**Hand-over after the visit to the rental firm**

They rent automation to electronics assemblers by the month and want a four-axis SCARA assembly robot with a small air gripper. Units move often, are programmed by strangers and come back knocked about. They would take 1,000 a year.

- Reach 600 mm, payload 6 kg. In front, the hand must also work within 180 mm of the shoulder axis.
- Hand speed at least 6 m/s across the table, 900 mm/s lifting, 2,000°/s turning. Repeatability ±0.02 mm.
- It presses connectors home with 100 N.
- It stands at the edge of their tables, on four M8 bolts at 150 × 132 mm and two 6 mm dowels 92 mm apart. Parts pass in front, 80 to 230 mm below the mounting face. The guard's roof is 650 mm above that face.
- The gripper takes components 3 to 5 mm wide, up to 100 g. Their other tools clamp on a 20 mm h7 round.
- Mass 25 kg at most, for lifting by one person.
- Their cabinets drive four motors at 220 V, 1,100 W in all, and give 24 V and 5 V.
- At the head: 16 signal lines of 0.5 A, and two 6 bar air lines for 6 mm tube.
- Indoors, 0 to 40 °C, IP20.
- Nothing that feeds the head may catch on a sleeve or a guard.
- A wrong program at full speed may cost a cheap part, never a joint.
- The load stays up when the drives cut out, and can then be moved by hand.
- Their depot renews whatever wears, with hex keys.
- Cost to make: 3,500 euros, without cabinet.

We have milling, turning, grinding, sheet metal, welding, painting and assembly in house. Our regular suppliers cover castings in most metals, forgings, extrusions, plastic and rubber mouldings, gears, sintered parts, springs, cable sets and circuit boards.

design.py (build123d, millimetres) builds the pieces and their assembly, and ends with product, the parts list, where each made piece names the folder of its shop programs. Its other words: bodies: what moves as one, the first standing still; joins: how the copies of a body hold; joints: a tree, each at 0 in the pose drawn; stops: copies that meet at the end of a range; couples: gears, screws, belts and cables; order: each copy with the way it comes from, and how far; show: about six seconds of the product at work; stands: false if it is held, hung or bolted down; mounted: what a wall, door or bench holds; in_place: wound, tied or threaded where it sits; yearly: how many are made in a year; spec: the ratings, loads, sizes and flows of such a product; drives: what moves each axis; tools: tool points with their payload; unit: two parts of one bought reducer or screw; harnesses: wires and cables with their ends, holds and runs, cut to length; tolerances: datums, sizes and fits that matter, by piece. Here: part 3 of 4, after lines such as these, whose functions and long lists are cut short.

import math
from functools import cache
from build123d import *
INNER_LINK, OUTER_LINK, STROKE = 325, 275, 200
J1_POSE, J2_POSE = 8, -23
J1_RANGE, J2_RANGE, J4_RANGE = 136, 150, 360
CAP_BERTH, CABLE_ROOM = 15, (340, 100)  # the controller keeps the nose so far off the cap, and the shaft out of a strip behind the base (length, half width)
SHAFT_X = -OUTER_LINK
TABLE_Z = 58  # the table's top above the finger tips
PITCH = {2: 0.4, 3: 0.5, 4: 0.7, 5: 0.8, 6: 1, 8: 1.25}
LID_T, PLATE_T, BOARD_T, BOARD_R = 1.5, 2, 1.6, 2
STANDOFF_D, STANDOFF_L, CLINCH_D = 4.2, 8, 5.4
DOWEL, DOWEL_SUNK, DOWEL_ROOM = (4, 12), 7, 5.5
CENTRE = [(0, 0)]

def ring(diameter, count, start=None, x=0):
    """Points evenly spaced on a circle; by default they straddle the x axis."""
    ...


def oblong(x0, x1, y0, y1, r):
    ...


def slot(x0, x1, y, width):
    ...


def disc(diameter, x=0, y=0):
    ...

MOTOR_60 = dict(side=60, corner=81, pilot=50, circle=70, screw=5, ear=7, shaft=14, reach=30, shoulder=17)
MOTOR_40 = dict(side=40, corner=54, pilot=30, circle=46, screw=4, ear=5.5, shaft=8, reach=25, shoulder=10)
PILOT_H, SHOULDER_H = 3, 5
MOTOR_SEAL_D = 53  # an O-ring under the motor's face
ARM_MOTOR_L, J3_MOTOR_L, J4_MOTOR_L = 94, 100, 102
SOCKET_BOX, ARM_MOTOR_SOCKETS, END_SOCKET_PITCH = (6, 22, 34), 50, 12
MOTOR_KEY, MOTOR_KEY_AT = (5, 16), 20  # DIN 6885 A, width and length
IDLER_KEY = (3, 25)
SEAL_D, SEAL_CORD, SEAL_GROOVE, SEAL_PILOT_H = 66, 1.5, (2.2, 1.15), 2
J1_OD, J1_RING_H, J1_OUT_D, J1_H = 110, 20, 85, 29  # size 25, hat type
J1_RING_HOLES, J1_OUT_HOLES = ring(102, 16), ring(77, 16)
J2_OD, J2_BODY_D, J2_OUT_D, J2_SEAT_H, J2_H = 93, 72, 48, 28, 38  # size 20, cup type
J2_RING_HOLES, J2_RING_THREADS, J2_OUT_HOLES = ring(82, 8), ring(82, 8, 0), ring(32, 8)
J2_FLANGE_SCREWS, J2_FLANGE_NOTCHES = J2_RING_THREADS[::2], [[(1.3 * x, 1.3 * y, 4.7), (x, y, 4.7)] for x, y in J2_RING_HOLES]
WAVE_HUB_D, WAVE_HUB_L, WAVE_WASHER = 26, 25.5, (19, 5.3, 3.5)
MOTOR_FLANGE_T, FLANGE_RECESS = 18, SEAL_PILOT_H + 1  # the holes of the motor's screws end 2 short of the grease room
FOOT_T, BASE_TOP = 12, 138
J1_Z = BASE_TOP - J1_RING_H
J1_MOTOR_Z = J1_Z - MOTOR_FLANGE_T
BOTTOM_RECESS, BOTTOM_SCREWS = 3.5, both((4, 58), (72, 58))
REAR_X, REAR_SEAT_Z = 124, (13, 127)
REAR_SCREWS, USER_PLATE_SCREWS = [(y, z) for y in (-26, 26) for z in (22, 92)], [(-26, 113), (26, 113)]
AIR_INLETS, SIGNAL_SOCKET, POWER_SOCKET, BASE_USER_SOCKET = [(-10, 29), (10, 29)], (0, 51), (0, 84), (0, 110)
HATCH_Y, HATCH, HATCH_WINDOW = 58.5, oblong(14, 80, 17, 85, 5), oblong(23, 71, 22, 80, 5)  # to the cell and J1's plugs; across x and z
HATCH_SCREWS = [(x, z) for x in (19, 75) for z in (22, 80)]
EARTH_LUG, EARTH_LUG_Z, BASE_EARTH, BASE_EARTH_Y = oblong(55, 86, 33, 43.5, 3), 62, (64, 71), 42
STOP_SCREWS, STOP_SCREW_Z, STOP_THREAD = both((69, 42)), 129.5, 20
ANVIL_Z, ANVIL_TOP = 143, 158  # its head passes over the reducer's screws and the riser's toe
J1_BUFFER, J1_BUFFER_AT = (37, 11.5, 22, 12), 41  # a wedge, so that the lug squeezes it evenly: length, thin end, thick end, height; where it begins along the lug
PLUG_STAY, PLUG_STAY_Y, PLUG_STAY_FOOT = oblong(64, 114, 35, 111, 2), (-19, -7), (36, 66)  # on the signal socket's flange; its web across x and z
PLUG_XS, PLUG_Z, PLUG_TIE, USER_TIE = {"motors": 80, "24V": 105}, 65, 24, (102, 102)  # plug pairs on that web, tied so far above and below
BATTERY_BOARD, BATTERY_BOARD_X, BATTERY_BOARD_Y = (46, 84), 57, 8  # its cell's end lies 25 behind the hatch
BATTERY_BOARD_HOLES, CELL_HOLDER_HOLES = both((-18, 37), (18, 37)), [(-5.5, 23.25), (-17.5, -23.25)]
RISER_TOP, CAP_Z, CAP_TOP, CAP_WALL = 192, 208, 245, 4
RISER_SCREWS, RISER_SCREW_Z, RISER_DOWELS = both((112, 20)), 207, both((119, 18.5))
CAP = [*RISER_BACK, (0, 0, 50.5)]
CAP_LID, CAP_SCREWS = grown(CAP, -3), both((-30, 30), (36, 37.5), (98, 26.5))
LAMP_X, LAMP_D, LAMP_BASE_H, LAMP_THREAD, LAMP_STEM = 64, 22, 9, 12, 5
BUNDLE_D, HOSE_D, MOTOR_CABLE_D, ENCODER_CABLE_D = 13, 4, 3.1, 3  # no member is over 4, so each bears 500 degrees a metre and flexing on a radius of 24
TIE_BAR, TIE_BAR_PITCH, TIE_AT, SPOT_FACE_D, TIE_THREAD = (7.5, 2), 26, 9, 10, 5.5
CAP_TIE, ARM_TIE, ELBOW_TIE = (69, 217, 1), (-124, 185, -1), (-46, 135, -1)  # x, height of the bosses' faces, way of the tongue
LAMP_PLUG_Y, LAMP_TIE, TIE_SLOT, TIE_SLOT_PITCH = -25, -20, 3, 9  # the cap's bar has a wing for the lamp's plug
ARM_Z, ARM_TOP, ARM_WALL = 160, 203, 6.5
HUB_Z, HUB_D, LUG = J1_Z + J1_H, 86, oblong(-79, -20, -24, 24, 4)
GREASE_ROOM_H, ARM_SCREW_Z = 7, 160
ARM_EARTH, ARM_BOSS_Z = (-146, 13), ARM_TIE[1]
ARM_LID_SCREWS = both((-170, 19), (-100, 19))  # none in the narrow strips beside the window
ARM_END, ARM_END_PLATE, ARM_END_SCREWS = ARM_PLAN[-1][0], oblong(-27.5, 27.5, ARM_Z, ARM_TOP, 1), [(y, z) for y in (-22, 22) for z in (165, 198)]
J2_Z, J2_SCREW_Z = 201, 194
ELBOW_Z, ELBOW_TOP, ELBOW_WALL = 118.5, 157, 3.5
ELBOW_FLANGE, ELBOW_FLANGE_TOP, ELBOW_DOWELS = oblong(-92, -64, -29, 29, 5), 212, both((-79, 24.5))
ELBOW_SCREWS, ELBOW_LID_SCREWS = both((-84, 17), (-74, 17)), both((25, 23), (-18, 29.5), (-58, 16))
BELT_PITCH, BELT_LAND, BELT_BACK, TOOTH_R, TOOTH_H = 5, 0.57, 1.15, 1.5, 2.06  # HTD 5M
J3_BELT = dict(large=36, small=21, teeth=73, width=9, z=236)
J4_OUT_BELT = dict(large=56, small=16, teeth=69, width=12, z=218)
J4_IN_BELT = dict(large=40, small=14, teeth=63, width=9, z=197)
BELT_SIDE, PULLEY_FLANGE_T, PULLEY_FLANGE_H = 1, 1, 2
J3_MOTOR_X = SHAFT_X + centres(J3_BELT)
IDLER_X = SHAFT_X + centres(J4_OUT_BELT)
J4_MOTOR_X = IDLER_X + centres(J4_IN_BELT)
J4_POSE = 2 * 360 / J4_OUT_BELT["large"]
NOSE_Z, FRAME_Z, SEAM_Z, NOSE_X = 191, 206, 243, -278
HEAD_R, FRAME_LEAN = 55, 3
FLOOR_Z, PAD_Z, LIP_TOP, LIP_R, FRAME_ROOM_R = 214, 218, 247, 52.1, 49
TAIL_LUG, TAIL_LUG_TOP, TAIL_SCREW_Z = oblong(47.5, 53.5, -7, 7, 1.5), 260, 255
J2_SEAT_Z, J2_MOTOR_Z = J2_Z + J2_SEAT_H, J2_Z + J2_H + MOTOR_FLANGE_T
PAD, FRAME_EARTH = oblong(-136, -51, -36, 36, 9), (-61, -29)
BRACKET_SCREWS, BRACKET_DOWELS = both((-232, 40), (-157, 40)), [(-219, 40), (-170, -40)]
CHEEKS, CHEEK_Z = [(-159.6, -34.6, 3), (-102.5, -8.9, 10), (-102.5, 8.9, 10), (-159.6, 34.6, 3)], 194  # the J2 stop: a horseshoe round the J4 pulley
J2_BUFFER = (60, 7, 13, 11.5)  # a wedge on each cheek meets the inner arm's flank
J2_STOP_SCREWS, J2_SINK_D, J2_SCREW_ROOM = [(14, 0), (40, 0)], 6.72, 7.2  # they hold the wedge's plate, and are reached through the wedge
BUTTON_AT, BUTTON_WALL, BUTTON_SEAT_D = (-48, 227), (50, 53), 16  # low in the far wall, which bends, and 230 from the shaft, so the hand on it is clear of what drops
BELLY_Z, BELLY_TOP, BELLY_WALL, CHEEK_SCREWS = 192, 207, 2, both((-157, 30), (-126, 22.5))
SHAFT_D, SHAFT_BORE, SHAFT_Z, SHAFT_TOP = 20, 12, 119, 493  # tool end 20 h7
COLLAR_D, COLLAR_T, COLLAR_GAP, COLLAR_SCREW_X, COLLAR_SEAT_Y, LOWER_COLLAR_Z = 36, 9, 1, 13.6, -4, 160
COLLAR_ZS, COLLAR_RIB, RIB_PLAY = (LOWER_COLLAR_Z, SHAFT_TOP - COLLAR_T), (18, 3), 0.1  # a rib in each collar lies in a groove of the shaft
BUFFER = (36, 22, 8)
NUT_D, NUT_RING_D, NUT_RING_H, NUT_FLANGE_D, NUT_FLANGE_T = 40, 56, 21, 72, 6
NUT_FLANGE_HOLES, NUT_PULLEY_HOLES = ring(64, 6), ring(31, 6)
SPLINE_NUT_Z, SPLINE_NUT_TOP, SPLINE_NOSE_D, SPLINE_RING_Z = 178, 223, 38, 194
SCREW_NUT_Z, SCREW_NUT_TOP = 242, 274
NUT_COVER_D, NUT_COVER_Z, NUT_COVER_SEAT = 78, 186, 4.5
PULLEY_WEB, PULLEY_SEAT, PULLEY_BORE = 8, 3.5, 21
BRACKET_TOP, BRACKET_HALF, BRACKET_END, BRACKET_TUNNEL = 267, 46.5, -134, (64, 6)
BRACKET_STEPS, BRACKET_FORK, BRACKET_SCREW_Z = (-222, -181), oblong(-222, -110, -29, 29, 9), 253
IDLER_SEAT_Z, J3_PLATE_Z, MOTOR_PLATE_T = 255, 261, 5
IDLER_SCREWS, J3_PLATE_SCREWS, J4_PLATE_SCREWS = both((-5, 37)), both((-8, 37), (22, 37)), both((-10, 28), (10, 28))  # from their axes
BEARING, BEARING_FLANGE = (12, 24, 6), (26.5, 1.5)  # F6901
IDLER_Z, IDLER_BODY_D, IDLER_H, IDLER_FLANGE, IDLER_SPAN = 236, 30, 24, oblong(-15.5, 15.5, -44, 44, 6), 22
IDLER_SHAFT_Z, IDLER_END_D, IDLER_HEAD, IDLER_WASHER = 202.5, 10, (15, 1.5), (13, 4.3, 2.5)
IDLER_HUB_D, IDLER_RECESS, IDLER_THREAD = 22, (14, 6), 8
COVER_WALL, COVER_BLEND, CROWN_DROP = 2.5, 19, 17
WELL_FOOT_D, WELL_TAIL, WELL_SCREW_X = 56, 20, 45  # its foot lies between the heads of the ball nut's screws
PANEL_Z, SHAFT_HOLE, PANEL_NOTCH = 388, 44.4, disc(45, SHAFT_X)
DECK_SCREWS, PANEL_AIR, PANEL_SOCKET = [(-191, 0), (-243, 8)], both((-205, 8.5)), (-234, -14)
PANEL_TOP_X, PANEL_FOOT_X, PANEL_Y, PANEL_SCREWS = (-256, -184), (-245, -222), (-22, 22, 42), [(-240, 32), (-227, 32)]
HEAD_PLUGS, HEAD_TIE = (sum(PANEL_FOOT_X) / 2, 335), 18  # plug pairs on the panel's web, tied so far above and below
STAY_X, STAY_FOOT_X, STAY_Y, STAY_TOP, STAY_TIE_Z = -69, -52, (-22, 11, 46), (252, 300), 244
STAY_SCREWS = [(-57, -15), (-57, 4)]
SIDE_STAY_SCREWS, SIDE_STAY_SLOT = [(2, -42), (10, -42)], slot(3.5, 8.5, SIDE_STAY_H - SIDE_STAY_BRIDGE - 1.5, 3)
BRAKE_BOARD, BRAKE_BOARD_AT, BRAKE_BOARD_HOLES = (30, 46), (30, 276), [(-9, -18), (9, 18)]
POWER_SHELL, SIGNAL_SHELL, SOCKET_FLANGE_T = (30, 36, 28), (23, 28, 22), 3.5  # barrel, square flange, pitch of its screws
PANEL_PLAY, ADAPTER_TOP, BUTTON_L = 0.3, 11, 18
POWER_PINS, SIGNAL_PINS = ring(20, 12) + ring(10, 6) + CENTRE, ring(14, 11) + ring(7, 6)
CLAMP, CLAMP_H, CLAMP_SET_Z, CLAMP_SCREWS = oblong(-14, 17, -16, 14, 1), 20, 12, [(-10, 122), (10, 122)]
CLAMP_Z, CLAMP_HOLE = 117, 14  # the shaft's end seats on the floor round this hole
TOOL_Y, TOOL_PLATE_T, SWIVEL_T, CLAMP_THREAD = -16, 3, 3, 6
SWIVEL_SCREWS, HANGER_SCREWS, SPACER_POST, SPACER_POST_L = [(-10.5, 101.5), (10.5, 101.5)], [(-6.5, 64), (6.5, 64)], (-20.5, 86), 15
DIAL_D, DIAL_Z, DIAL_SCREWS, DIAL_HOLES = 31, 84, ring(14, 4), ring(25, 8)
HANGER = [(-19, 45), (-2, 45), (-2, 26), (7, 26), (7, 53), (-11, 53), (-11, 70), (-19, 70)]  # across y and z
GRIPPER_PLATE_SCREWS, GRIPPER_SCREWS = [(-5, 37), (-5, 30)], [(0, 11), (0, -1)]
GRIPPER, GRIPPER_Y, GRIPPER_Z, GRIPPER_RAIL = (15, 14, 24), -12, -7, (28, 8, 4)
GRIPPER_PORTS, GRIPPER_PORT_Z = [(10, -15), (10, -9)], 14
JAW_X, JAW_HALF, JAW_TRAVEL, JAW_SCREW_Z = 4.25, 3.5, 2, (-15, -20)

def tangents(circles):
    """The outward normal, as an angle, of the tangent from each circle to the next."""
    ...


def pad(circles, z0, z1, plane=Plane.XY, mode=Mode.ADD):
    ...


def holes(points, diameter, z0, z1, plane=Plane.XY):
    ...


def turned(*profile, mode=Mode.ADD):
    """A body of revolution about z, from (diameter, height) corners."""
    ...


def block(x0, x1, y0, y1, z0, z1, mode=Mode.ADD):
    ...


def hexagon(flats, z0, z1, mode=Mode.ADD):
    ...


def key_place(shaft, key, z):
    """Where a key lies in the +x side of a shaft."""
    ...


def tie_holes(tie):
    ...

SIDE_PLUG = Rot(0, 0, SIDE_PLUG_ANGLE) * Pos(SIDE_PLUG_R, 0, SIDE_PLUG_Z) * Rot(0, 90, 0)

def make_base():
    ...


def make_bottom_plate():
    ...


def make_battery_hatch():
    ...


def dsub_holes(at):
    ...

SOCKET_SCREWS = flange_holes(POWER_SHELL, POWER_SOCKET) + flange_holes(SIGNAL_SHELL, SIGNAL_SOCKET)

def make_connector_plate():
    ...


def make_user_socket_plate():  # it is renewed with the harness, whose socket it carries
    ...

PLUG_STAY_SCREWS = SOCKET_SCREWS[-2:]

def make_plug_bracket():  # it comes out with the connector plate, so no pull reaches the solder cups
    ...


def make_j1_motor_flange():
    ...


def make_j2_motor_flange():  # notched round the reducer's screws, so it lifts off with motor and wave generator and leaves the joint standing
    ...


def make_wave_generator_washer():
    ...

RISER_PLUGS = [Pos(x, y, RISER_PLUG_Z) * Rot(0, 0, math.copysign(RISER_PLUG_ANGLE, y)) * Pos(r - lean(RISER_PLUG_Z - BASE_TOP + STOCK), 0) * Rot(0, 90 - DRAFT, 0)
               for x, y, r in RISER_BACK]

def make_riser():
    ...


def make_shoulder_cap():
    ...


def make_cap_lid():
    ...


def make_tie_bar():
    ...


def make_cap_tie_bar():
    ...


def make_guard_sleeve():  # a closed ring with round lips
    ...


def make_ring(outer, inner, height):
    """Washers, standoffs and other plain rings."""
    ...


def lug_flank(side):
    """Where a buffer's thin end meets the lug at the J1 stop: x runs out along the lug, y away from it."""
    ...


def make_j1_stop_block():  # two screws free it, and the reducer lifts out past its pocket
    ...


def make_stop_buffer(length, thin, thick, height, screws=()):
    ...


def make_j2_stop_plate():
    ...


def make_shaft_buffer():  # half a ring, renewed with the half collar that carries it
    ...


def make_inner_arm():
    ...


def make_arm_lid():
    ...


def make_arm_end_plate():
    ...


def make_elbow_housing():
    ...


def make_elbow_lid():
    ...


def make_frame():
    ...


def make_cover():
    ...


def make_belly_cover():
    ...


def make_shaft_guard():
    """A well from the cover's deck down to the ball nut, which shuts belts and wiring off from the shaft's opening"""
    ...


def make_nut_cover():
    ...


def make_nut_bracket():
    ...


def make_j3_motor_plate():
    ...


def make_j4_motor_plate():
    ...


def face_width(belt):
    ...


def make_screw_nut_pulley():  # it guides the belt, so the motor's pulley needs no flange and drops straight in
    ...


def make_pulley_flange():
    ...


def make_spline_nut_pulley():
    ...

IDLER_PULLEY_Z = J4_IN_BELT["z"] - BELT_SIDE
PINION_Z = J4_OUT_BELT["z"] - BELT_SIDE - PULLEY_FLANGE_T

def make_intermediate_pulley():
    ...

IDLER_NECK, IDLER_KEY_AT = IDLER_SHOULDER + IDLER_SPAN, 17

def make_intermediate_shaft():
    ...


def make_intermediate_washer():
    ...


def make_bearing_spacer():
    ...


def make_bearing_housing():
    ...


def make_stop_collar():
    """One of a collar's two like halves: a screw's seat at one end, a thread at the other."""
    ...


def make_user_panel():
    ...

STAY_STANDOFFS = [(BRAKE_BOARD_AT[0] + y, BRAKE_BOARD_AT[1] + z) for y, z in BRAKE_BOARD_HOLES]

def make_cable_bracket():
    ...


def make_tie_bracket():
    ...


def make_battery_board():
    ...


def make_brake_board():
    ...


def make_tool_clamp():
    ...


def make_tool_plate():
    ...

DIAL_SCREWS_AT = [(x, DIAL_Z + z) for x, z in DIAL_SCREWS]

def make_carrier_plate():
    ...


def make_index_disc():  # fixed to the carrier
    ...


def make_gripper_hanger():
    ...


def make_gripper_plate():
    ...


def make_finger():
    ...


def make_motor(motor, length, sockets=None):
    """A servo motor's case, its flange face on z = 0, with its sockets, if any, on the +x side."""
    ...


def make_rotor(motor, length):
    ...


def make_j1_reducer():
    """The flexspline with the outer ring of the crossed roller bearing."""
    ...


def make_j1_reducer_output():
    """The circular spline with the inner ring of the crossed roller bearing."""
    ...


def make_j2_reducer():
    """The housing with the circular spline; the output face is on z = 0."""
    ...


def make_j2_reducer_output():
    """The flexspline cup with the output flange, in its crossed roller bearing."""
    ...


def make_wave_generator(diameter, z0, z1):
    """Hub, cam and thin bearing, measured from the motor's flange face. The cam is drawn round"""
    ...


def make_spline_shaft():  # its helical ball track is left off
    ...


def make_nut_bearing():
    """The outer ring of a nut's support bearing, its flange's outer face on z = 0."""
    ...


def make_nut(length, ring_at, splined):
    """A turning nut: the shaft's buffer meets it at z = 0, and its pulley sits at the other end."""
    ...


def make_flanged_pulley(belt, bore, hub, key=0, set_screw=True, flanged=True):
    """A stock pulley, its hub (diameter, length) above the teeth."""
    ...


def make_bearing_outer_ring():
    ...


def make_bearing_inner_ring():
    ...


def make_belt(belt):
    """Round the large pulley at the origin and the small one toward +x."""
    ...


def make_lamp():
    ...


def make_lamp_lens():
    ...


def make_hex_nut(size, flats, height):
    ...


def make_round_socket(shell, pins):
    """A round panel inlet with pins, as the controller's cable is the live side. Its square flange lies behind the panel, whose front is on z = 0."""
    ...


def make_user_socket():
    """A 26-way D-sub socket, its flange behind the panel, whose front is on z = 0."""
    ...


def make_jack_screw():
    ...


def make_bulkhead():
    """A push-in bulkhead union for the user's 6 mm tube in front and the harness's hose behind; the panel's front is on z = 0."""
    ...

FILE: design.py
def make_button():
    with BuildPart() as button:
        turned((0, -BUTTON_L), (10.5, -BUTTON_L), (10.5, -12), (12, -12), (12, 0), (14, 0), (13, 1.5), (9, 1.5), (9, 1.8), (0, 1.8))
    return button.part


def make_tube_adapter():
    """A 6 mm stem that plugs into a bulkhead union and takes the tool's 2 mm tube."""
    with BuildPart() as adapter:
        turned((1.2, -3), (5.4, -3), (6, -2.5), (6, ADAPTER_TOP), (2, ADAPTER_TOP), (2, 3), (1.2, 3))
    return adapter.part


def make_gripper():
    """A parallel air gripper, its guide rail hanging below z = 0."""
    (w, d, h), (rail, deep, high), end = GRIPPER, GRIPPER_RAIL, JAW_X + JAW_HALF + JAW_TRAVEL
    with BuildPart() as gripper:
        pad(oblong(-w / 2, w / 2, -d / 2, d / 2, 0.8), 0, h)
        turned((0, h), (6, h), (6, h + 8), (4.5, h + 8), (4.5, h + 16), (6.5, h + 16), (6.5, h + 19), (0, h + 19))
        block(-rail / 2, rail / 2, -deep / 2, deep / 2, -high, 0)
        block(-end, end, -2.5, 2.5, -2.8, -0.8, Mode.SUBTRACT)
        block(-end, end, -1.5, 1.5, -high, -0.8, Mode.SUBTRACT)
        block(JAW_HALF - JAW_X, JAW_X - JAW_HALF, -2.5, 2.5, -high, 0)
        holes([(x, z - GRIPPER_Z) for x, z in GRIPPER_SCREWS], 3, -d / 2, 0, Plane.XZ)
        for x, y in GRIPPER_PORTS:
            block(w / 2, x + 2.2, y - GRIPPER_Y - 2.2, y - GRIPPER_Y + 2.2, GRIPPER_PORT_Z - GRIPPER_Z - 7, GRIPPER_PORT_Z - GRIPPER_Z)
    return gripper.part


def make_gripper_jaw():
    with BuildPart() as jaw:
        block(-JAW_HALF, JAW_HALF, -2.47, 2.47, -2.77, -0.83)
        block(-JAW_HALF, JAW_HALF, -1.47, 1.47, -16, -0.83)
        holes([(0, z - GRIPPER_Z) for z in JAW_SCREW_Z], 2, -2, 2, Plane.XZ)
    return jaw.part


# ---------------------------------------------------------------- Standard parts
CAP_HEAD = {2: (3.8, 1.5), 3: (5.5, 2.5), 4: (7, 3), 5: (8.5, 4), 6: (10, 5), 8: (13, 6)}
BUTTON_HEAD = {3: (5.7, 1.65, 2), 4: (7.6, 2.2, 2.5)}
SLOT_SCREW, HOUSING_SCREW, EARTH_SCREW = (4, 12, 0.8), (5, 16, 1), (4, 8, 1.6)  # size, length, height of the captive washers


def shank(size, length):
    return (0, -length), (0.78 * size, -length), (size, 0.12 * size - length)


@cache
def cap_screw(size, length):
    head, key = CAP_HEAD[size]
    with BuildPart() as screw:
        turned(*shank(size, length), (size, 0), (head, 0), (head, 0.9 * size), (0.9 * head, size), (0, size))
        hexagon(key, 0.45 * size, size, Mode.SUBTRACT)
    return screw.part


@cache
def washer_screw(size, length, washer):
    """A cap screw with its captive washers, which bear on z = 0."""
    with BuildPart() as screw:
        add(Pos(0, 0, washer) * cap_screw(size, length))
        pad(disc(size + 5), 0, washer)
    return screw.part


def make_clinch_nut():
    with BuildPart() as nut:
        turned((4, -0.9), (CLINCH_D, -0.9), (CLINCH_D, 0), (7.9, 0), (7.9, 2), (4, 2))
    return nut.part


@cache
def button_screw(size, length):
    head, high, key = BUTTON_HEAD[size]
    with BuildPart() as screw:
        turned(*shank(size, length), (size, 0), (head, 0), (head, 0.15 * high), (0.91 * head, 0.4 * high), (0.45 * head, high), (0, high))
        hexagon(key, 0.35 * high, high, Mode.SUBTRACT)
    return screw.part


def countersunk_screw(size, length):
    with BuildPart() as screw:
        turned(*shank(size, length), (size, -0.62 * size), (2.24 * size, 0), (0, 0))
        hexagon(0.6 * size, -0.4 * size, 0, Mode.SUBTRACT)
    return screw.part


def set_screw(size, length):
    with BuildPart() as screw:
        turned(*shank(size, length), (size, 0), (0, 0))
        hexagon(size / 2, -0.4 * length, 0, Mode.SUBTRACT)
    return screw.part


def make_pin(diameter, length):
    with BuildPart() as pin:
        pad(disc(diameter), 0, length)
        chamfer(pin.edges().filter_by(GeomType.CIRCLE), diameter / 10)
    return pin.part


def make_key(width, length):
    with BuildPart() as key:
        pad(slot((width - length) / 2, (length - width) / 2, 0, width), 0, width)
    return key.part


def make_o_ring(bore, cord):
    with BuildPart() as seal:
        Torus((bore + cord) / 2, cord / 2)
    return seal.part


# ---------------------------------------------------------------- Places
def up(z):
    return Pos(0, 0, z)


def down(z):
    return Pos(0, 0, z) * Rot(180, 0, 0)


def spread(frame, points, place, piece):
    return [frame * Pos(*point) * place * piece for point in points]


FLUSH, TABLE = Location(), up(TABLE_Z)
INNER = TABLE * Rot(0, 0, J1_POSE)
OUTER = INNER * Pos(-INNER_LINK, 0) * Rot(0, 0, J2_POSE)
QUILL, IDLER, J3_AXIS, J4_AXIS = (OUTER * Pos(x, 0) for x in (SHAFT_X, IDLER_X, J3_MOTOR_X, J4_MOTOR_X))
TOOL = QUILL * Rot(0, 0, J4_POSE)
TOOL_FACE = TOOL * Plane.XZ.location
J1_MOTOR, J2_MOTOR = TABLE * up(J1_MOTOR_Z), OUTER * Rot(0, 0, 180) * down(J2_MOTOR_Z)
J3_MOTOR, J4_MOTOR = J3_AXIS * down(J3_PLATE_Z + MOTOR_PLATE_T), J4_AXIS * down(PAD_Z + MOTOR_PLATE_T)
REAR = TABLE * Plane.YZ.offset(REAR_X + PLATE_T).location
PANEL = OUTER * up(PANEL_Z)
STAY = OUTER * Plane.YZ.offset(STAY_X).location
SIDE_STAY, BASE_SIDE = J3_AXIS * up(J3_PLATE_Z + MOTOR_PLATE_T), TABLE * Plane.XZ.location
EARTHS = [BASE_SIDE * Pos(*BASE_EARTH) * down(-BASE_EARTH_Y), INNER * Pos(*ARM_EARTH) * down(ARM_BOSS_Z), OUTER * Pos(*FRAME_EARTH, PAD_Z)]
BATTERY = TABLE * Pos(BATTERY_BOARD_X, BATTERY_BOARD_Y, BOTTOM_RECESS - LID_T)
COLLARS = [TOOL * Rot(0, 0, 155 + turn) * down(z + COLLAR_T) for z in COLLAR_ZS for turn in (0, 180)]
TIES = [(TABLE, CAP_TIE, up), (INNER, ARM_TIE, down), (OUTER, ELBOW_TIE, down)]
J1_BUFFERS = [TABLE * up(ANVIL_TOP - J1_BUFFER[3] / 2) * lug_flank(side) for side in (1, -1)]
J2_SEATS = [up((CHEEK_Z + FRAME_Z) / 2) * Rot(flip, 0, 0) * Pos(*CHEEKS[0][:2]) * Rot(0, 0, math.degrees(tangents(CHEEKS)[0]) - 90) * Pos(-J2_BUFFER[0], CHEEKS[0][2] + PLATE_T)
            for flip in (0, 180)]  # on the outer face of each wedge's plate
J2_BUFFERS = [OUTER * place for place in J2_SEATS]
BUTTON = OUTER * Plane.XZ.location * Pos(*BUTTON_AT) * down(-BUTTON_WALL[1])
J3_HUB, J4_HUB, PINION_HUB = (28, 8), (18, 8), (IDLER_HEAD[0], 4)
J3_PULLEY_Z, J4_PULLEY_Z = (belt["z"] - BELT_SIDE - PULLEY_FLANGE_T for belt in (J3_BELT, J4_IN_BELT))
SET_SCREW_Z = face_width(J3_BELT) + 2 * PULLEY_FLANGE_T + J3_HUB[1] / 2
CARRIER_FACE, GRIPPER_BACK, FINGER_BACK = TOOL_PLATE_T + SWIVEL_T - TOOL_Y, -HANGER[2][0], 1.47 - GRIPPER_Y

if __name__ == "__main__":
    arm_motor, arm_rotor = make_motor(MOTOR_60, ARM_MOTOR_L, ARM_MOTOR_SOCKETS), make_rotor(MOTOR_60, ARM_MOTOR_L)
    motor_holes, hub_end, tie_bar = ring(MOTOR_60["circle"], 4), SHOULDER_H + WAVE_HUB_L, make_tie_bar()
    bearing_places = [IDLER * up(IDLER_Z), IDLER * down(IDLER_Z + IDLER_SPAN)]
    panel_nut, standoff, dowel, collar = make_hex_nut(12, 14, 3), make_ring(STANDOFF_D, 3, STANDOFF_L), make_pin(*DOWEL), make_stop_collar()
    assembly = Compound(children=[
        TABLE * make_base(),  # Base-1
        TABLE * SIDE_PLUG * countersunk_screw(5, 8),  # Side plug-1
        *[place * arm_motor for place in (J1_MOTOR, J2_MOTOR)],  # Arm motor
        *[place * arm_rotor for place in (J1_MOTOR, J2_MOTOR)],  # Arm motor rotor
        *[m * up(SEAL_GROOVE[1] / 2) * make_o_ring(MOTOR_SEAL_D, SEAL_CORD) for m in (J1_MOTOR, J2_MOTOR)],  # Motor O-ring
        J1_MOTOR * make_j1_motor_flange(),  # J1 motor flange-1
        J2_MOTOR * make_j2_motor_flange(),  # J2 motor flange-1
        *[s for m in (J1_MOTOR, J2_MOTOR) for s in spread(m, motor_holes, down(-MOTOR_60["ear"]), cap_screw(5, 16))],  # Arm motor screw
        *[m * key_place(MOTOR_60["shaft"], MOTOR_KEY, MOTOR_KEY_AT) * make_key(*MOTOR_KEY) for m in (J1_MOTOR, J2_MOTOR, J3_MOTOR)],  # Motor key
        J1_MOTOR * make_wave_generator(60.9, MOTOR_FLANGE_T + 19, MOTOR_FLANGE_T + J1_H),  # J1 wave generator-1
        J2_MOTOR * make_wave_generator(49.9, MOTOR_FLANGE_T, MOTOR_FLANGE_T + 9),  # J2 wave generator-1
        *[m * up(hub_end) * make_wave_generator_washer() for m in (J1_MOTOR, J2_MOTOR)],  # Wave generator washer
        *[m * up(hub_end + WAVE_WASHER[2]) * cap_screw(5, 12) for m in (J1_MOTOR, J2_MOTOR)],  # Wave generator screw, thread lock
        TABLE * up(J1_Z) * make_j1_reducer(),  # J1 reducer-1
        INNER * up(J1_Z) * make_j1_reducer_output(),  # J1 reducer output-1
        OUTER * up(J2_Z) * make_j2_reducer(),  # J2 reducer-1
        INNER * Pos(-INNER_LINK, 0, J2_Z) * make_j2_reducer_output(),  # J2 reducer output-1
        *[face * up(SEAL_GROOVE[1] / 2) * make_o_ring(SEAL_D, SEAL_CORD) for face in (TABLE * up(J1_Z), INNER * down(HUB_Z), OUTER * down(J2_Z + J2_H))],  # Reducer O-ring
        *spread(TABLE, J1_RING_HOLES, up(BASE_TOP), cap_screw(4, 45)),  # J1 ring screw
        TABLE * make_j1_stop_block(),  # J1 stop block-1
        *spread(TABLE, STOP_SCREWS, up(STOP_SCREW_Z), cap_screw(8, 25)),  # J1 stop screw
        *[place * make_stop_buffer(*J1_BUFFER) for place in J1_BUFFERS],  # J1 stop buffer
        TABLE * up(BOTTOM_RECESS - LID_T) * make_bottom_plate(),  # Bottom plate-1
        *spread(TABLE, BOTTOM_SCREWS, down(BOTTOM_RECESS - LID_T), button_screw(3, 8)),  # Bottom plate screw
        *[place * washer_screw(*EARTH_SCREW) for place in EARTHS],  # Earth screw
        BASE_SIDE * up(-HATCH_Y - LID_T) * make_battery_hatch(),  # Battery hatch-1
        *spread(BASE_SIDE, HATCH_SCREWS, down(-HATCH_Y - LID_T), button_screw(3, 6)),  # Hatch screw
        *spread(BATTERY, BATTERY_BOARD_HOLES, FLUSH, standoff),  # Standoff
        *spread(STAY, STAY_STANDOFFS, FLUSH, standoff),  # Standoff
        BATTERY * up(STANDOFF_L) * make_battery_board(),  # Battery board-1
        STAY * Pos(*BRAKE_BOARD_AT, STANDOFF_L) * make_brake_board(),  # Brake board-1
        *spread(BATTERY, BATTERY_BOARD_HOLES, up(STANDOFF_L + BOARD_T), button_screw(3, 8)),  # Board screw
        *spread(STAY, STAY_STANDOFFS, up(STANDOFF_L + BOARD_T), button_screw(3, 8)),  # Board screw
        REAR * up(-PLATE_T) * make_connector_plate(),  # Connector plate-1
        REAR * up(-PLATE_T) * make_user_socket_plate(),  # User socket plate-1

        *spread(REAR, REAR_SCREWS + USER_PLATE_SCREWS, FLUSH, button_screw(3, 8)),  # Connector plate screw
        REAR * Pos(*POWER_SOCKET) * make_round_socket(POWER_SHELL, POWER_PINS),  # Power socket-1
        REAR * Pos(*SIGNAL_SOCKET) * make_round_socket(SIGNAL_SHELL, SIGNAL_PINS),  # Signal socket-1
        *spread(REAR, SOCKET_SCREWS[:-2], FLUSH, button_screw(3, 6)),  # Socket screw
        TABLE * make_plug_bracket(),  # Plug bracket-1
        *spread(REAR, PLUG_STAY_SCREWS, FLUSH, button_screw(3, 12)),  # Plug bracket screw
        *spread(REAR, PLUG_STAY_SCREWS, down(-2 * PLATE_T - SOCKET_FLANGE_T), make_hex_nut(3, 5.5, 2.4)),  # Plug bracket nut
        *[face * Pos(*at) * make_user_socket() for face, at in ((REAR, BASE_USER_SOCKET), (PANEL, PANEL_SOCKET))],  # User socket
        *spread(REAR, dsub_holes(BASE_USER_SOCKET), FLUSH, make_jack_screw()),  # Jack screw
        *spread(PANEL, dsub_holes(PANEL_SOCKET), FLUSH, make_jack_screw()),  # Jack screw
        *spread(REAR, AIR_INLETS, FLUSH, make_bulkhead()),  # Air inlet
        *spread(PANEL, PANEL_AIR, FLUSH, make_bulkhead()),  # Air outlet
        *spread(PANEL, PANEL_AIR, FLUSH, make_tube_adapter()),  # Tube adapter
        BUTTON * make_button(),  # Brake release button-1
        *spread(REAR, AIR_INLETS, down(-PLATE_T), panel_nut),  # Panel nut
        *spread(PANEL, PANEL_AIR, down(-PLATE_T), panel_nut),  # Panel nut
        *spread(BUTTON, CENTRE, down(BUTTON_WALL[0] - BUTTON_WALL[1]), panel_nut),  # Panel nut
        *spread(TABLE, [(LAMP_X, 0)], down(CAP_TOP - LID_T), panel_nut),  # Panel nut
        TABLE * make_riser(),  # Riser-1
        *[TABLE * plug * button_screw(3, 4) for plug in RISER_PLUGS],  # Riser plug
        *[s for z in (BASE_TOP, RISER_TOP) for s in spread(TABLE, RISER_DOWELS, up(z - DOWEL_SUNK), dowel)],  # Riser dowel
        TABLE * make_shoulder_cap(),  # Shoulder cap-1
        *spread(TABLE, RISER_SCREWS, up(RISER_SCREW_Z), cap_screw(6, 80)),  # Riser screw
        TABLE * up(CAP_TOP - LID_T) * make_cap_lid(),  # Cap lid-1
        *spread(TABLE, CAP_SCREWS, up(CAP_TOP), button_screw(3, 8)),  # Cap lid screw
        TABLE * Pos(LAMP_X, 0, CAP_TOP) * make_lamp(),  # Lamp-1
        TABLE * Pos(LAMP_X, 0, CAP_TOP) * make_lamp_lens(),  # Lamp lens-1
        *[INNER * place * make_guard_sleeve() for place in (up(ARM_TOP), Pos(-INNER_LINK, 0, ARM_Z) * Rot(0, 180, 0))],  # Guard sleeve
        TABLE * Pos(CAP_TIE[0], 0, CAP_TIE[1]) * make_cap_tie_bar(),  # Cap tie bar-1
        *[link * Pos(x, 0) * Rot(0, 0, 90 - 90 * tongue) * facing(z) * tie_bar for link, (x, z, tongue), facing in TIES[1:]],  # Tie bar
        *[s for link, tie, facing in TIES for s in spread(link, tie_holes(tie), facing(tie[1]) * up(TIE_BAR[1]), button_screw(3, 6))],  # Tie bar screw
        INNER * make_inner_arm(),  # Inner arm-1
        *spread(INNER, J1_OUT_HOLES, up(ARM_SCREW_Z), cap_screw(4, 20)),  # J1 output screw
        *spread(INNER * Pos(-INNER_LINK, 0), J2_OUT_HOLES, down(J2_SCREW_Z), cap_screw(6, 16)),  # J2 output screw
        INNER * down(ARM_Z) * make_arm_lid(),  # Arm lid-1
        *spread(INNER, ARM_LID_SCREWS, down(ARM_Z - LID_T), button_screw(3, 6)),  # Arm lid screw
        INNER * Plane.YZ.offset(ARM_END - LID_T).location * make_arm_end_plate(),  # Arm end plate-1
        *spread(INNER * Plane.YZ.location, ARM_END_SCREWS, down(ARM_END - LID_T), button_screw(3, 6)),  # Arm lid screw
        OUTER * make_elbow_housing(),  # Elbow housing-1
        *spread(OUTER, ELBOW_SCREWS, up(PAD_Z), cap_screw(4, 12)),  # Elbow housing screw
        OUTER * down(ELBOW_Z) * make_elbow_lid(),  # Elbow lid-1
        *spread(OUTER, ELBOW_LID_SCREWS, down(ELBOW_Z - LID_T), button_screw(3, 8)),  # Elbow lid screw
        OUTER * make_frame(),  # Frame-1
        *[place * make_stop_buffer(*J2_BUFFER, J2_STOP_SCREWS) for place in J2_BUFFERS],  # J2 stop buffer
        *[place * Rot(-90, 0, 0) * up(-PLATE_T) * make_j2_stop_plate() for place in J2_BUFFERS],  # J2 stop plate
        *[s for place in J2_BUFFERS for s in spread(place, J2_STOP_SCREWS, Rot(-90, 0, 0), countersunk_screw(3, 8))],  # J2 stop screw
        *spread(OUTER, ELBOW_DOWELS, up(FRAME_Z), dowel),  # Elbow dowel
        *spread(OUTER, J2_RING_HOLES, up(J2_Z + J2_H), cap_screw(5, 20)),  # J2 ring screw
        *spread(OUTER, J2_FLANGE_SCREWS, up(J2_MOTOR_Z), cap_screw(5, 25)),  # J2 flange screw
        QUILL * up(SPLINE_RING_Z) * make_nut_bearing(),  # Spline nut bearing-1
        TOOL * up(SPLINE_NUT_Z) * make_nut(SPLINE_NUT_TOP - SPLINE_NUT_Z, SPLINE_RING_Z - SPLINE_NUT_Z, True),  # Spline nut-1
        QUILL * up(NUT_COVER_Z) * make_nut_cover(),  # Nut cover-1
        *spread(QUILL, NUT_FLANGE_HOLES, down(NUT_COVER_Z + NUT_COVER_SEAT), cap_screw(4, 20)),  # Spline bearing screw
        TOOL * down(SPLINE_NUT_TOP + PULLEY_WEB) * make_spline_nut_pulley(),  # Spline nut pulley-1
        QUILL * up(SCREW_NUT_Z - PULLEY_WEB) * make_screw_nut_pulley(),  # Screw nut pulley-1
        QUILL * up(J3_BELT["z"] + J3_BELT["width"] + BELT_SIDE) * make_pulley_flange(),  # Pulley flange-1
        *spread(TOOL, NUT_PULLEY_HOLES, up(SPLINE_NUT_TOP + PULLEY_SEAT), cap_screw(4, 12)),  # Pulley screw
        *spread(QUILL, NUT_PULLEY_HOLES, down(SCREW_NUT_Z - PULLEY_SEAT), cap_screw(4, 12)),  # Pulley screw
        OUTER * make_nut_bracket(),  # Nut bracket-1
        *spread(OUTER, BRACKET_DOWELS, up(SEAM_Z - DOWEL_SUNK), dowel),  # Bracket dowel
        *spread(OUTER, BRACKET_SCREWS, up(BRACKET_SCREW_Z), cap_screw(5, 20)),  # Bracket screw
        QUILL * down(BRACKET_TOP + NUT_FLANGE_T) * make_nut_bearing(),  # Ball nut bearing-1
        QUILL * down(SCREW_NUT_TOP) * make_nut(SCREW_NUT_TOP - SCREW_NUT_Z, SCREW_NUT_TOP - BRACKET_TOP - NUT_FLANGE_T, False),  # Ball nut-1
        *spread(QUILL, NUT_FLANGE_HOLES, up(BRACKET_TOP + NUT_FLANGE_T), cap_screw(4, 12)),  # Nut bearing screw
        TOOL * up(SHAFT_Z) * make_spline_shaft(),  # Screw spline shaft-1
        *[place * up(z) * make_shaft_buffer() for place, z in zip(COLLARS, 2 * [-BUFFER[2]] + 2 * [COLLAR_T])],  # Shaft buffer
        *[place * collar for place in COLLARS],  # Stop collar
        *[place * Pos(COLLAR_SCREW_X, COLLAR_SEAT_Y, COLLAR_T / 2) * Rot(90, 0, 0) * cap_screw(3, 12) for place in COLLARS],  # Collar screw
        QUILL * make_shaft_guard(),  # Shaft guard-1
        QUILL * Pos(WELL_SCREW_X, 0, BRACKET_TOP + PLATE_T) * button_screw(4, 8),  # Shaft guard screw-1
        IDLER * up(IDLER_Z) * make_bearing_housing(),  # Bearing housing-1
        *spread(IDLER, IDLER_SCREWS, up(IDLER_Z + IDLER_H), washer_screw(*HOUSING_SCREW)),  # Bearing housing screw
        *[place * make_bearing_outer_ring() for place in bearing_places],  # Bearing outer ring
        *[place * make_bearing_inner_ring() for place in bearing_places],  # Bearing inner ring
        IDLER * up(IDLER_Z + BEARING[2]) * make_bearing_spacer(),  # Bearing spacer-1
        IDLER * up(IDLER_SHAFT_Z) * make_intermediate_shaft(),  # Intermediate shaft-1
        IDLER * key_place(IDLER_END_D, IDLER_KEY, IDLER_SHAFT_Z + IDLER_KEY_AT) * make_key(*IDLER_KEY),  # Intermediate key-1
        IDLER * up(PINION_Z) * make_flanged_pulley(J4_OUT_BELT, IDLER_END_D, PINION_HUB, IDLER_KEY[0], False),  # Small intermediate pulley-1
        IDLER * up(IDLER_PULLEY_Z) * make_intermediate_pulley(),  # Intermediate pulley-1
        IDLER * down(IDLER_PULLEY_Z + IDLER_RECESS[1]) * make_intermediate_washer(),  # Intermediate washer-1
        IDLER * down(IDLER_PULLEY_Z + IDLER_RECESS[1] - IDLER_WASHER[2]) * cap_screw(4, 10),  # Intermediate screw, thread lock-1
        J4_MOTOR * make_motor(MOTOR_40, J4_MOTOR_L),  # J4 motor-1
        J4_MOTOR * make_rotor(MOTOR_40, J4_MOTOR_L),  # J4 motor rotor-1
        J4_AXIS * up(PAD_Z) * make_j4_motor_plate(),  # J4 motor plate-1
        *spread(J4_MOTOR, ring(MOTOR_40["circle"], 4), down(-MOTOR_40["ear"]), cap_screw(4, 10)),  # J4 motor screw
        *spread(J4_AXIS, J4_PLATE_SCREWS, up(PAD_Z + MOTOR_PLATE_T), washer_screw(*SLOT_SCREW)),  # J4 plate screw
        J4_AXIS * up(J4_PULLEY_Z) * make_flanged_pulley(J4_IN_BELT, MOTOR_40["shaft"], J4_HUB),  # J4 motor pulley-1
        J3_MOTOR * make_motor(MOTOR_60, J3_MOTOR_L),  # J3 motor-1
        J3_MOTOR * make_rotor(MOTOR_60, J3_MOTOR_L),  # J3 motor rotor-1
        J3_AXIS * up(J3_PLATE_Z) * make_j3_motor_plate(),  # J3 motor plate-1
        *spread(J3_MOTOR, motor_holes, down(-MOTOR_60["ear"]), cap_screw(5, 12)),  # J3 motor screw
        *spread(J3_AXIS, J3_PLATE_SCREWS, up(J3_PLATE_Z + MOTOR_PLATE_T), washer_screw(*SLOT_SCREW)),  # J3 plate screw
        J3_AXIS * up(J3_PULLEY_Z) * make_flanged_pulley(J3_BELT, MOTOR_60["shaft"], J3_HUB, MOTOR_KEY[0], flanged=False),  # J3 motor pulley-1
        J3_AXIS * Pos(14, 0, J3_PULLEY_Z + SET_SCREW_Z) * Rot(0, 90, 0) * set_screw(4, 5),  # Pulley set screw-1
        J4_AXIS * Pos(8.5, 0, J4_PULLEY_Z + SET_SCREW_Z) * Rot(0, 90, 0) * set_screw(4, 5),  # Pulley set screw-2
        QUILL * up(J3_BELT["z"]) * make_belt(J3_BELT),  # J3 belt-1
        QUILL * up(J4_OUT_BELT["z"]) * make_belt(J4_OUT_BELT),  # J4 output belt-1
        IDLER * up(J4_IN_BELT["z"]) * make_belt(J4_IN_BELT),  # J4 motor belt-1
        OUTER * make_cable_bracket(),  # Cable bracket-1
        *spread(OUTER, STAY_SCREWS, up(PAD_Z + PLATE_T), cap_screw(4, 8)),  # Cable bracket screw, thread lock
        SIDE_STAY * make_tie_bracket(),  # Tie bracket-1
        *spread(SIDE_STAY, SIDE_STAY_SCREWS, up(PLATE_T), button_screw(3, 6)),  # Tie bracket screw
        OUTER * make_user_panel(),  # User panel-1
        *spread(PANEL, DECK_SCREWS, down(-PLATE_T), make_clinch_nut()),  # Clinch nut
        *spread(OUTER, PANEL_SCREWS, up(BRACKET_TOP + PLATE_T), cap_screw(4, 8)),  # User panel screw, thread lock
        OUTER * make_belly_cover(),  # Belly cover-1
        *spread(OUTER, CHEEK_SCREWS, down(BELLY_Z), button_screw(3, 6)),  # Belly cover screw
        OUTER * make_cover(),  # Cover-1
        *spread(PANEL, DECK_SCREWS, up(COVER_WALL), button_screw(4, 8)),  # Cover screw
        OUTER * Pos(HEAD_R - 0.2, 0, TAIL_SCREW_Z) * Rot(0, 90, 0) * button_screw(3, 6),  # Cover tail screw-1
        TOOL * up(CLAMP_Z) * make_tool_clamp(),  # Tool clamp-1
        TOOL * Pos(SHAFT_D / 2 + 7, 0, CLAMP_Z + CLAMP_SET_Z) * Rot(0, 90, 0) * set_screw(5, 8),  # Tool set screw-1
        TOOL_FACE * up(-TOOL_Y) * make_tool_plate(),  # Tool plate-1
        *spread(TOOL_FACE, CLAMP_SCREWS, up(TOOL_PLATE_T - TOOL_Y), cap_screw(3, 8)),  # Tool plate screw
        TOOL_FACE * up(TOOL_PLATE_T - TOOL_Y) * make_carrier_plate(),  # Carrier plate-1
        *spread(TOOL_FACE, SWIVEL_SCREWS, up(CARRIER_FACE), button_screw(3, 6)),  # Carrier screw
        *spread(TOOL_FACE, [*HANGER_SCREWS, SPACER_POST], up(CARRIER_FACE), button_screw(3, 8)),  # Hanger screw
        TOOL_FACE * Pos(*SPACER_POST) * down(CARRIER_FACE - SWIVEL_T) * make_hex_nut(3, 5.5, SPACER_POST_L),  # Spacer post-1
        TOOL_FACE * Pos(0, DIAL_Z, CARRIER_FACE) * make_index_disc(),  # Index disc-1
        *spread(TOOL_FACE, DIAL_SCREWS_AT, up(CARRIER_FACE + LID_T), cap_screw(2, 4)),  # Disc screw
        TOOL * make_gripper_hanger(),  # Gripper hanger-1
        TOOL_FACE * up(GRIPPER_BACK) * make_gripper_plate(),  # Gripper plate-1
        *spread(TOOL_FACE, GRIPPER_PLATE_SCREWS, up(GRIPPER_BACK + TOOL_PLATE_T), button_screw(3, 8)),  # Gripper screw
        *spread(TOOL_FACE, GRIPPER_SCREWS, down(GRIPPER_BACK), button_screw(3, 8)),  # Gripper screw
        TOOL * Pos(0, GRIPPER_Y, GRIPPER_Z) * make_gripper(),  # Gripper-1
        *[TOOL * Pos(x, GRIPPER_Y, GRIPPER_Z) * make_gripper_jaw() for x in (JAW_X, -JAW_X)],  # Gripper jaw
        TOOL_FACE * Pos(JAW_X, 0, FINGER_BACK) * make_finger(),  # Finger-1
        TOOL_FACE * Pos(-JAW_X, 0, FINGER_BACK + PLATE_T) * Rot(0, 180, 0) * make_finger(),  # Finger-2
        *spread(TOOL_FACE, [(x, z) for x in (JAW_X, -JAW_X) for z in JAW_SCREW_Z], up(FINGER_BACK + PLATE_T), cap_screw(2, 4)),  # Finger screw
    ])


# ---------------------------------------------------------------- Product
PLATED = ["J2 stop screw", "Side plug", "Riser plug", "Socket screw", "Plug bracket screw", "J1 stop screw", "Cap lid screw", "Arm lid screw", "Elbow lid screw", "Belly cover screw", "Cover screw", "Cover tail screw", "Connector plate screw", "Hatch screw",
          "Bottom plate screw", "J1 ring screw", "J1 output screw", "Spline bearing screw", "Collar screw", "Carrier screw", "Hanger screw", "Gripper screw", "Disc screw", "Finger screw"]


def copies(name, last, first=1):
    return [f"{name}-{k}" for k in range(first, last + 1)]


def made(material, finish, *names):
    return {name: {"folder": name.lower().replace(" ", "_"), "material": material, "finish": finish} for name in names}


def standard(code, *names):
    return {name: {"bought": code, **({"finish": "zinc steel"} if name in PLATED else {})} for name in names}


def unit(what, material, finish, grams, **more):
    return {"bought": what, "material": material, "finish": finish, "grams": grams, **more}


def threads(points, size, z0, z1, plane=Plane.XY, male=False, pitch=None):
    return [{"male": male, "d": size, "pitch": pitch or PITCH[size], "from": list(plane.from_local_coords((*p, z0))), "to": list(plane.from_local_coords((*p, z1)))}
            for p in points]


def at(frame, x=0, y=0, z=0):
    return [round(v, 3) for v in (frame * Pos(x, y, z)).position]


def way(frame, x=0, y=0, z=0):
    return [round(v, 6) for v in ((frame * Pos(x, y, z)).position - frame.position).normalized()]


ABOVE, BELOW, AHEAD, BEHIND, FAR_SIDE = [0, 0, 1], [0, 0, -1], [-1, 0, 0], [1, 0, 0], [0, 1, 0]
TOOL_FRONT, TOOL_BACK = way(TOOL, y=-1), way(TOOL, y=1)


def put(what, side=ABOVE, travel=40):
    return {"put": [what] if isinstance(what, str) else what, "from": side, "travel": travel}


def lowered(what, travel, slide):
    """Lowered into the frame, then slid toward its far wall."""
    return {"put": [what], "path": [[slide * v for v in way(OUTER, y=-1)], [0, 0, travel]]}


def group(name, first, steps):
    return {"group": name, "steps": [{"put": first}, *steps]}


def built(name, first, steps, side, travel):
    return [group(name, first, steps), put("@" + name, side, travel)]


def arm_drive(k, motor):
    """The flange goes on first, as the wave generator is wider than its bore."""
    shaft_side = way(motor, z=1)
    return built(f"J{k} drive", [f"Arm motor-{k}", f"Arm motor rotor-{k}"], [
        put(f"Motor key-{k}", way(motor, x=1), 10), put(f"Motor O-ring-{k}", shaft_side), put(f"J{k} motor flange-1", shaft_side),
        put(copies("Arm motor screw", 4 * k, 4 * k - 3), way(motor, z=-1), 110),
        put(f"J{k} wave generator-1", shaft_side), put(f"Wave generator washer-{k}", shaft_side), put(f"Wave generator screw, thread lock-{k}", shaft_side)], ABOVE, 150)


def hinge(name, on, moves, frame, z, span=None, pose=0):
    limits = {"range": [-span - pose, span - pose]} if span else {}
    return {"name": name, "type": "hinge", "on": on, "moves": moves, "at": at(frame, z=z), "axis": ABOVE, **limits}


def fold_limit(j1):
    """How far the controller lets J2 fold the way that J1 has turned: the head stays off the cap, and shaft and tool off the supply plugs and their cables."""
    def barred(j2):
        nose, shaft = ((Rot(0, 0, j1) * Pos(-INNER_LINK, 0) * Rot(0, 0, j2) * Pos(x, 0)).position for x in (NOSE_X, SHAFT_X))
        at_cap = any(math.dist((nose.X, nose.Y), (x, y)) < r + HEAD_R + CAP_BERTH for x, y, r in CAP)
        return at_cap or 0 < shaft.X < CABLE_ROOM[0] and abs(shaft.Y) < CABLE_ROOM[1]
    return next((j2 for j2 in range(J2_RANGE) if barred(j2 + 1)), J2_RANGE)


def j2_limits():
    """J2's range as J1 turns to the rear; between two rows the narrower holds."""
    return [{"J1": side * j1 - J1_POSE, "range": sorted((side * fold_limit(j1) - J2_POSE, -side * J2_RANGE - J2_POSE))} for side in (-1, 1) for j1 in range(80, J1_RANGE + 1, 4)]


ARM_MOTOR = "AC servo motor 220 V 400 W, 1.27 N m, peak 4.44 N m, 60 mm flange, with 20-bit absolute encoder and shaft seal"
LIFT_MOTOR = "AC servo motor 220 V 200 W, 0.637 N m, peak 2.23 N m, 60 mm flange, with 20-bit absolute encoder and spring-applied 24 V brake 1.5 N m"
ROLL_MOTOR = "AC servo motor 220 V 100 W, 0.318 N m, peak 1.114 N m, 40 mm flange, with 20-bit absolute encoder and spring-applied 24 V brake 0.32 N m"
J1_REDUCER = "strain wave reducer, hat unit size 25, 80 to 1, 63 N m, with crossed roller bearing"
J2_REDUCER = "strain wave reducer, cup unit size 20, 50 to 1, 25 N m, with crossed roller bearing"
SCREW_SPLINE = "ball screw spline 20 x 20, C4, hollow, with turning nuts in sealed double-row support bearings"
AIR_GRIPPER = "pneumatic parallel gripper, a double-acting cylinder for each jaw, 6 mm bore, 6 bar"
FLANGED_BEARING = "flanged deep groove ball bearing F6901-2Z, 12 x 24 x 6"
AIR_UNION = "push-in reducing bulkhead union M12x1, 6 mm to 4 mm tube, 10 bar"
LAMP = "dome signal lamp 22 mm, LED, green, 24 V 0.5 W, with potted leads"
JAWS = ["right jaw", "left jaw"]
OPEN, SHUT = dict.fromkeys(JAWS, JAW_TRAVEL), dict.fromkeys(JAWS, 0)
SILVER, WHITE = "#c6c4c6 paint", "#f4f2f3 plastic"
PANEL_THREAD = threads(CENTRE, 12, 0, -12, male=True, pitch=1)


def belt_ratio(belt):
    return belt["large"] / belt["small"]


def belt_unit(belt):
    length = belt["teeth"] * BELT_PITCH
    return unit(f"timing belt HTD 5M, {belt['width']} wide, endless, {length} long, {belt['teeth']} teeth", "rubber", "black rubber",
                round(length * belt["width"] / 295), flexible=True)


def pulley_unit(belt, bore, grams, hub=None, flanges="flanged"):
    tapped_hub = {"threads": threads([(0, SET_SCREW_Z)], 4, bore / 2, hub[0] / 2, Plane.YZ)} if hub else {}
    return unit(f"timing pulley HTD 5M, zero-backlash groove, {belt['small']} teeth, {belt['width']} mm belt, bore {bore}, {flanges}", "aluminium 6061", "aluminium", grams, **tapped_hub)


def washer_screw_unit(screw, washers, grams):
    size, length, height = screw
    return unit(f"socket cap screw M{size} x {length} with captive {washers}", "alloy steel", "zinc steel", grams, threads=threads(CENTRE, size, 0, height - length, male=True))


def socket(motor, frame, plug, depth):
    """A plug in the socket box of an arm motor."""
    return {"on": motor, "by": plug, "at": at(frame, MOTOR_60["side"] / 2 + SOCKET_BOX[0], 0, -depth), "out": way(frame, x=1), "row": way(frame, y=1),
            "keyed": "by the length of its branch and an axis label"}


def end_socket(axis, plug, place):
    """One of the three angled plugs on the far end of the J3 or J4 motor."""
    end = {3: J3_MOTOR * Pos(15, 0, -J3_MOTOR_L), 4: J4_MOTOR * Pos(-8, 0, -J4_MOTOR_L)}[axis]
    return {"on": f"J{axis} motor-1", "by": plug, "at": at(end, y=place * END_SOCKET_PITCH), "out": ABOVE, "exit": way(OUTER, x=1), "row": way(OUTER, y=1),
            "keyed": "by the length of its branch and an axis label"}


def earth(k, out):
    return {"on": f"Earth screw-{k}", "by": "ring M4", "at": at(EARTHS[k - 1]), "out": out, "row": way(EARTHS[k - 1], z=1)}


def header(board, ref):
    return {"board": board, "ref": ref, "keyed": "by an axis label"}


def coupled(name, side, mate=None):
    """One half of an inline plug pair."""
    plug, copy, place = PLUG_PAIRS[name]
    return {"on": copy, "by": plug, "at": at(place), "out": way(place, z=side), "row": way(place, x=1), **({"mates": f"{mate}.{name}"} if mate else {})}


def cups(copy, frame, depth, points):
    """The solder cups behind a socket, each under a shrink sleeve."""
    return {"on": copy, "by": "solder", "at": at(frame, z=-depth), "out": way(frame, z=-1), "pins": {str(k): at(frame, *p, -depth) for k, p in enumerate(points, 1)}}


def potted(copy, frame, depth):
    """Where a part's own leads leave it."""
    return {"on": copy, "by": "lead", "at": at(frame, z=-depth), "out": way(frame, z=-1), "row": way(frame, x=1), "pitch": 2}


def fitting(copy, frame, z):
    return {"on": copy, "by": "fitting", "at": at(frame, z=z), "out": way(frame, z=z)}


def tied(k):
    """A cable tie on the tongue of the tie bar in the cap, the inner arm or the elbow housing."""
    link, (x, z, tongue), facing = TIES[k]
    return {"tie": f"Tie bar-{k}" if k else "Cap tie bar-1", "at": at(link * Pos(x + tongue * TIE_AT, 0) * facing(z), z=TIE_BAR[1] + BUNDLE_R), "along": way(link, x=-1)}


def base_tie(x, z, radius, along=ABOVE):
    return {"tie": "Plug bracket-1", "at": at(TABLE, x, PLUG_STAY_Y[0] + radius, z), "along": along}


def head_tie(side):
    return {"tie": "User panel-1", "at": at(OUTER, HEAD_PLUGS[0], PANEL_Y[1] - 2.2, HEAD_PLUGS[1] + side * HEAD_TIE), "along": ABOVE}


def braided(*run):
    return {"via": list(run), "cover": "braid"}


def encoder_cable(k):
    cores = [("+5V", "red", 0.1), ("GND", "black", 0.1), ("VBAT", "orange", 0), (f"E{k}A", "blue", 0), (f"E{k}B", "white", 0), ("SCREEN", "screen", 0)]
    return {"kind": "5x0.08 screened twisted-pair PTFE robot cable", "d": ENCODER_CABLE_D, "from": f"board{k}", "to": f"encoder{k}", "cores": pin_to_pin(cores)}


def motor_cable(k):
    """Its screen keeps the drive's edges out of the user lines; a solder sleeve behind each plug joins it to the earth core."""
    cores = pin_to_pin([(net, kind.split()[1], amps) for net, kind, amps in motor_cores(k)])
    return {"kind": "4x0.25 screened PTFE robot cable 600 V", "d": MOTOR_CABLE_D, "from": "motors", "to": f"motor{k}",
            "cores": [[net, str(int(pin) + 4 * k - 8), *rest] for net, pin, *rest in [*cores, ["PE", "4", "4", "screen", 0]]]}


def pin_to_pin(cores):
    return [[net, str(pin), str(pin), colour, amps] for pin, (net, colour, amps) in enumerate(cores, 1)]


def motor_cores(k):
    size, amps = MOTOR_WIRES[k]
    return [(f"U{k}", f"{size} red", amps), (f"V{k}", f"{size} white", amps), (f"W{k}", f"{size} black", amps), ("PE", f"{size} green-yellow", 0)]


def wired(cores, start, end, first=1, last=1):
    """Fine-stranded wires from pin to pin. All are insulated for the drives' voltage, as 24 V lines lie beside phases."""
    return [[net, f"{start}.{first + k}", f"{end}.{last + k}", f"{kind} PTFE flex 600 V", amps] for k, (net, kind, amps) in enumerate(cores)]


def brake_lead(axis, ref, length, *points):
    return {"name": f"J{axis} brake lead", "after": "Tie bar screw-2", "ends": {"board": header("Brake board-1", ref), "coil": end_socket(axis, "Micro-Fit 2x1", -1)},
            "runs": [{"via": ["board", length, *[at(OUTER, *p) for p in points], "coil"], "cover": "twisted"}],
            "wires": wired([("COIL", "AWG24 yellow", 0.3), ("0V", "AWG24 blue", 0.3)], "board", "coil")}


SIGNALS = [("+5V", "red", 0.4), ("GND", "black", 0.4), *[(f"E{k}{line}", colour, 0) for k in range(1, 5) for line, colour in (("A", "blue"), ("B", "white"))], ("SCREEN", "screen", 0)]
MOTOR_WIRES = {1: ("AWG22", 2.8), 2: ("AWG22", 2.8), 3: ("AWG24", 1.65), 4: ("AWG24", 0.84)}
EARTH_CORE = [("PE", "AWG20 green-yellow", 0)]
BRAKE_CORES = [("0V", "AWG26 blue", 0.6), ("BRAKE", "AWG26 yellow", 0.6), ("+24V", "AWG26 brown", 0.6)]
LAMP_CORES, BUTTON_CORES = [("LAMP", "AWG26 green", 0.02), ("0V", "AWG26 blue", 0.02)], [("BUTTON", "AWG26 white", 0.6), ("+24V", "AWG26 brown", 0.6)]
USER_CORES = [(f"IO{k + 1}", f"AWG28 {colour}", 0.5) for k, colour in enumerate(2 * "brown red orange yellow pink blue violet grey white black".split())]
USER_A, USER_B = USER_CORES[:8], USER_CORES[8:]  # two unlike plugs, each slim enough to pass the ducts
POWER_PLUG, ENCODER_PLUG, BUNDLE_R = "Mini-Fit 2x2", "Micro-Fit 2x3", BUNDLE_D / 2
PLUG_PAIRS = {  # every end of the Arm harness, a wearing part, passes the ducts: plug, the piece it is tied to, place with z toward the lead
    **{name: (plug, "Plug bracket-1", TABLE * Pos(PLUG_XS[name], PLUG_STAY_Y[0] + half) * down(PLUG_Z)) for name, plug, half in (("motors", "Mini-Fit 2x7", 5), ("24V", "JST SM 5", 3.5))},
    "lamp": ("JST SM 2", "Cap tie bar-1", TABLE * Pos(CAP_TIE[0], LAMP_PLUG_Y, CAP_TIE[1] + TIE_BAR[1] + 3.5) * Rot(0, -90, 0) * Rot(0, 0, 90)),
    **{name: (plug, "User panel-1", OUTER * Pos(HEAD_PLUGS[0] + x, PANEL_Y[1] - 2.7, HEAD_PLUGS[1])) for name, plug, x in (("head A", "DF11 2x4", -7), ("head B", "DF11 2x6", 6))}}

# Rails, all from the controller cabinet (220 V single phase, 2.2 kVA), which fuses them, guards each motor against overload,
# holds its torque to the peak under "drives", and cuts drives and brakes at a two-channel emergency stop or an open guard door:
#   servo drives 1 to 4, 220 V three-phase, 2.8, 2.8, 1.65 and 0.84 A (3.5 times that at peak): power socket 1-16, Power and Arm harnesses, motors J1 to J4
#   protective earth: power socket 17-19, Power and Arm harnesses, a screw of its own in the inner arm, the outer arm's frame and the base
#   24 V 1 A and the brake output, 0.6 A: signal socket 12-14, Signal and Arm harnesses, brake board, Button lead, J3 and J4 brake leads
#   lamp output, 24 V 20 mA: signal socket 15 and 16, Signal and Arm harnesses, Lamp lead
#   5 V 1 A and four RS-485 pairs: signal socket 1-10, Signal harness, battery board, encoder cables; 3.6 V backup from the cell on that board
#   screens: each encoder's frame pin, battery board, which earths them through a mounting screw, signal socket 11
#   20 user lines, 24 V 0.5 A each, and two air lines, 6 bar: user socket plate and connector plate, Arm harness, Head user lead, user panel; the gripper's valve is the user's
HARNESSES = [
    {"name": "Arm", "after": "Tie bar screw-2",
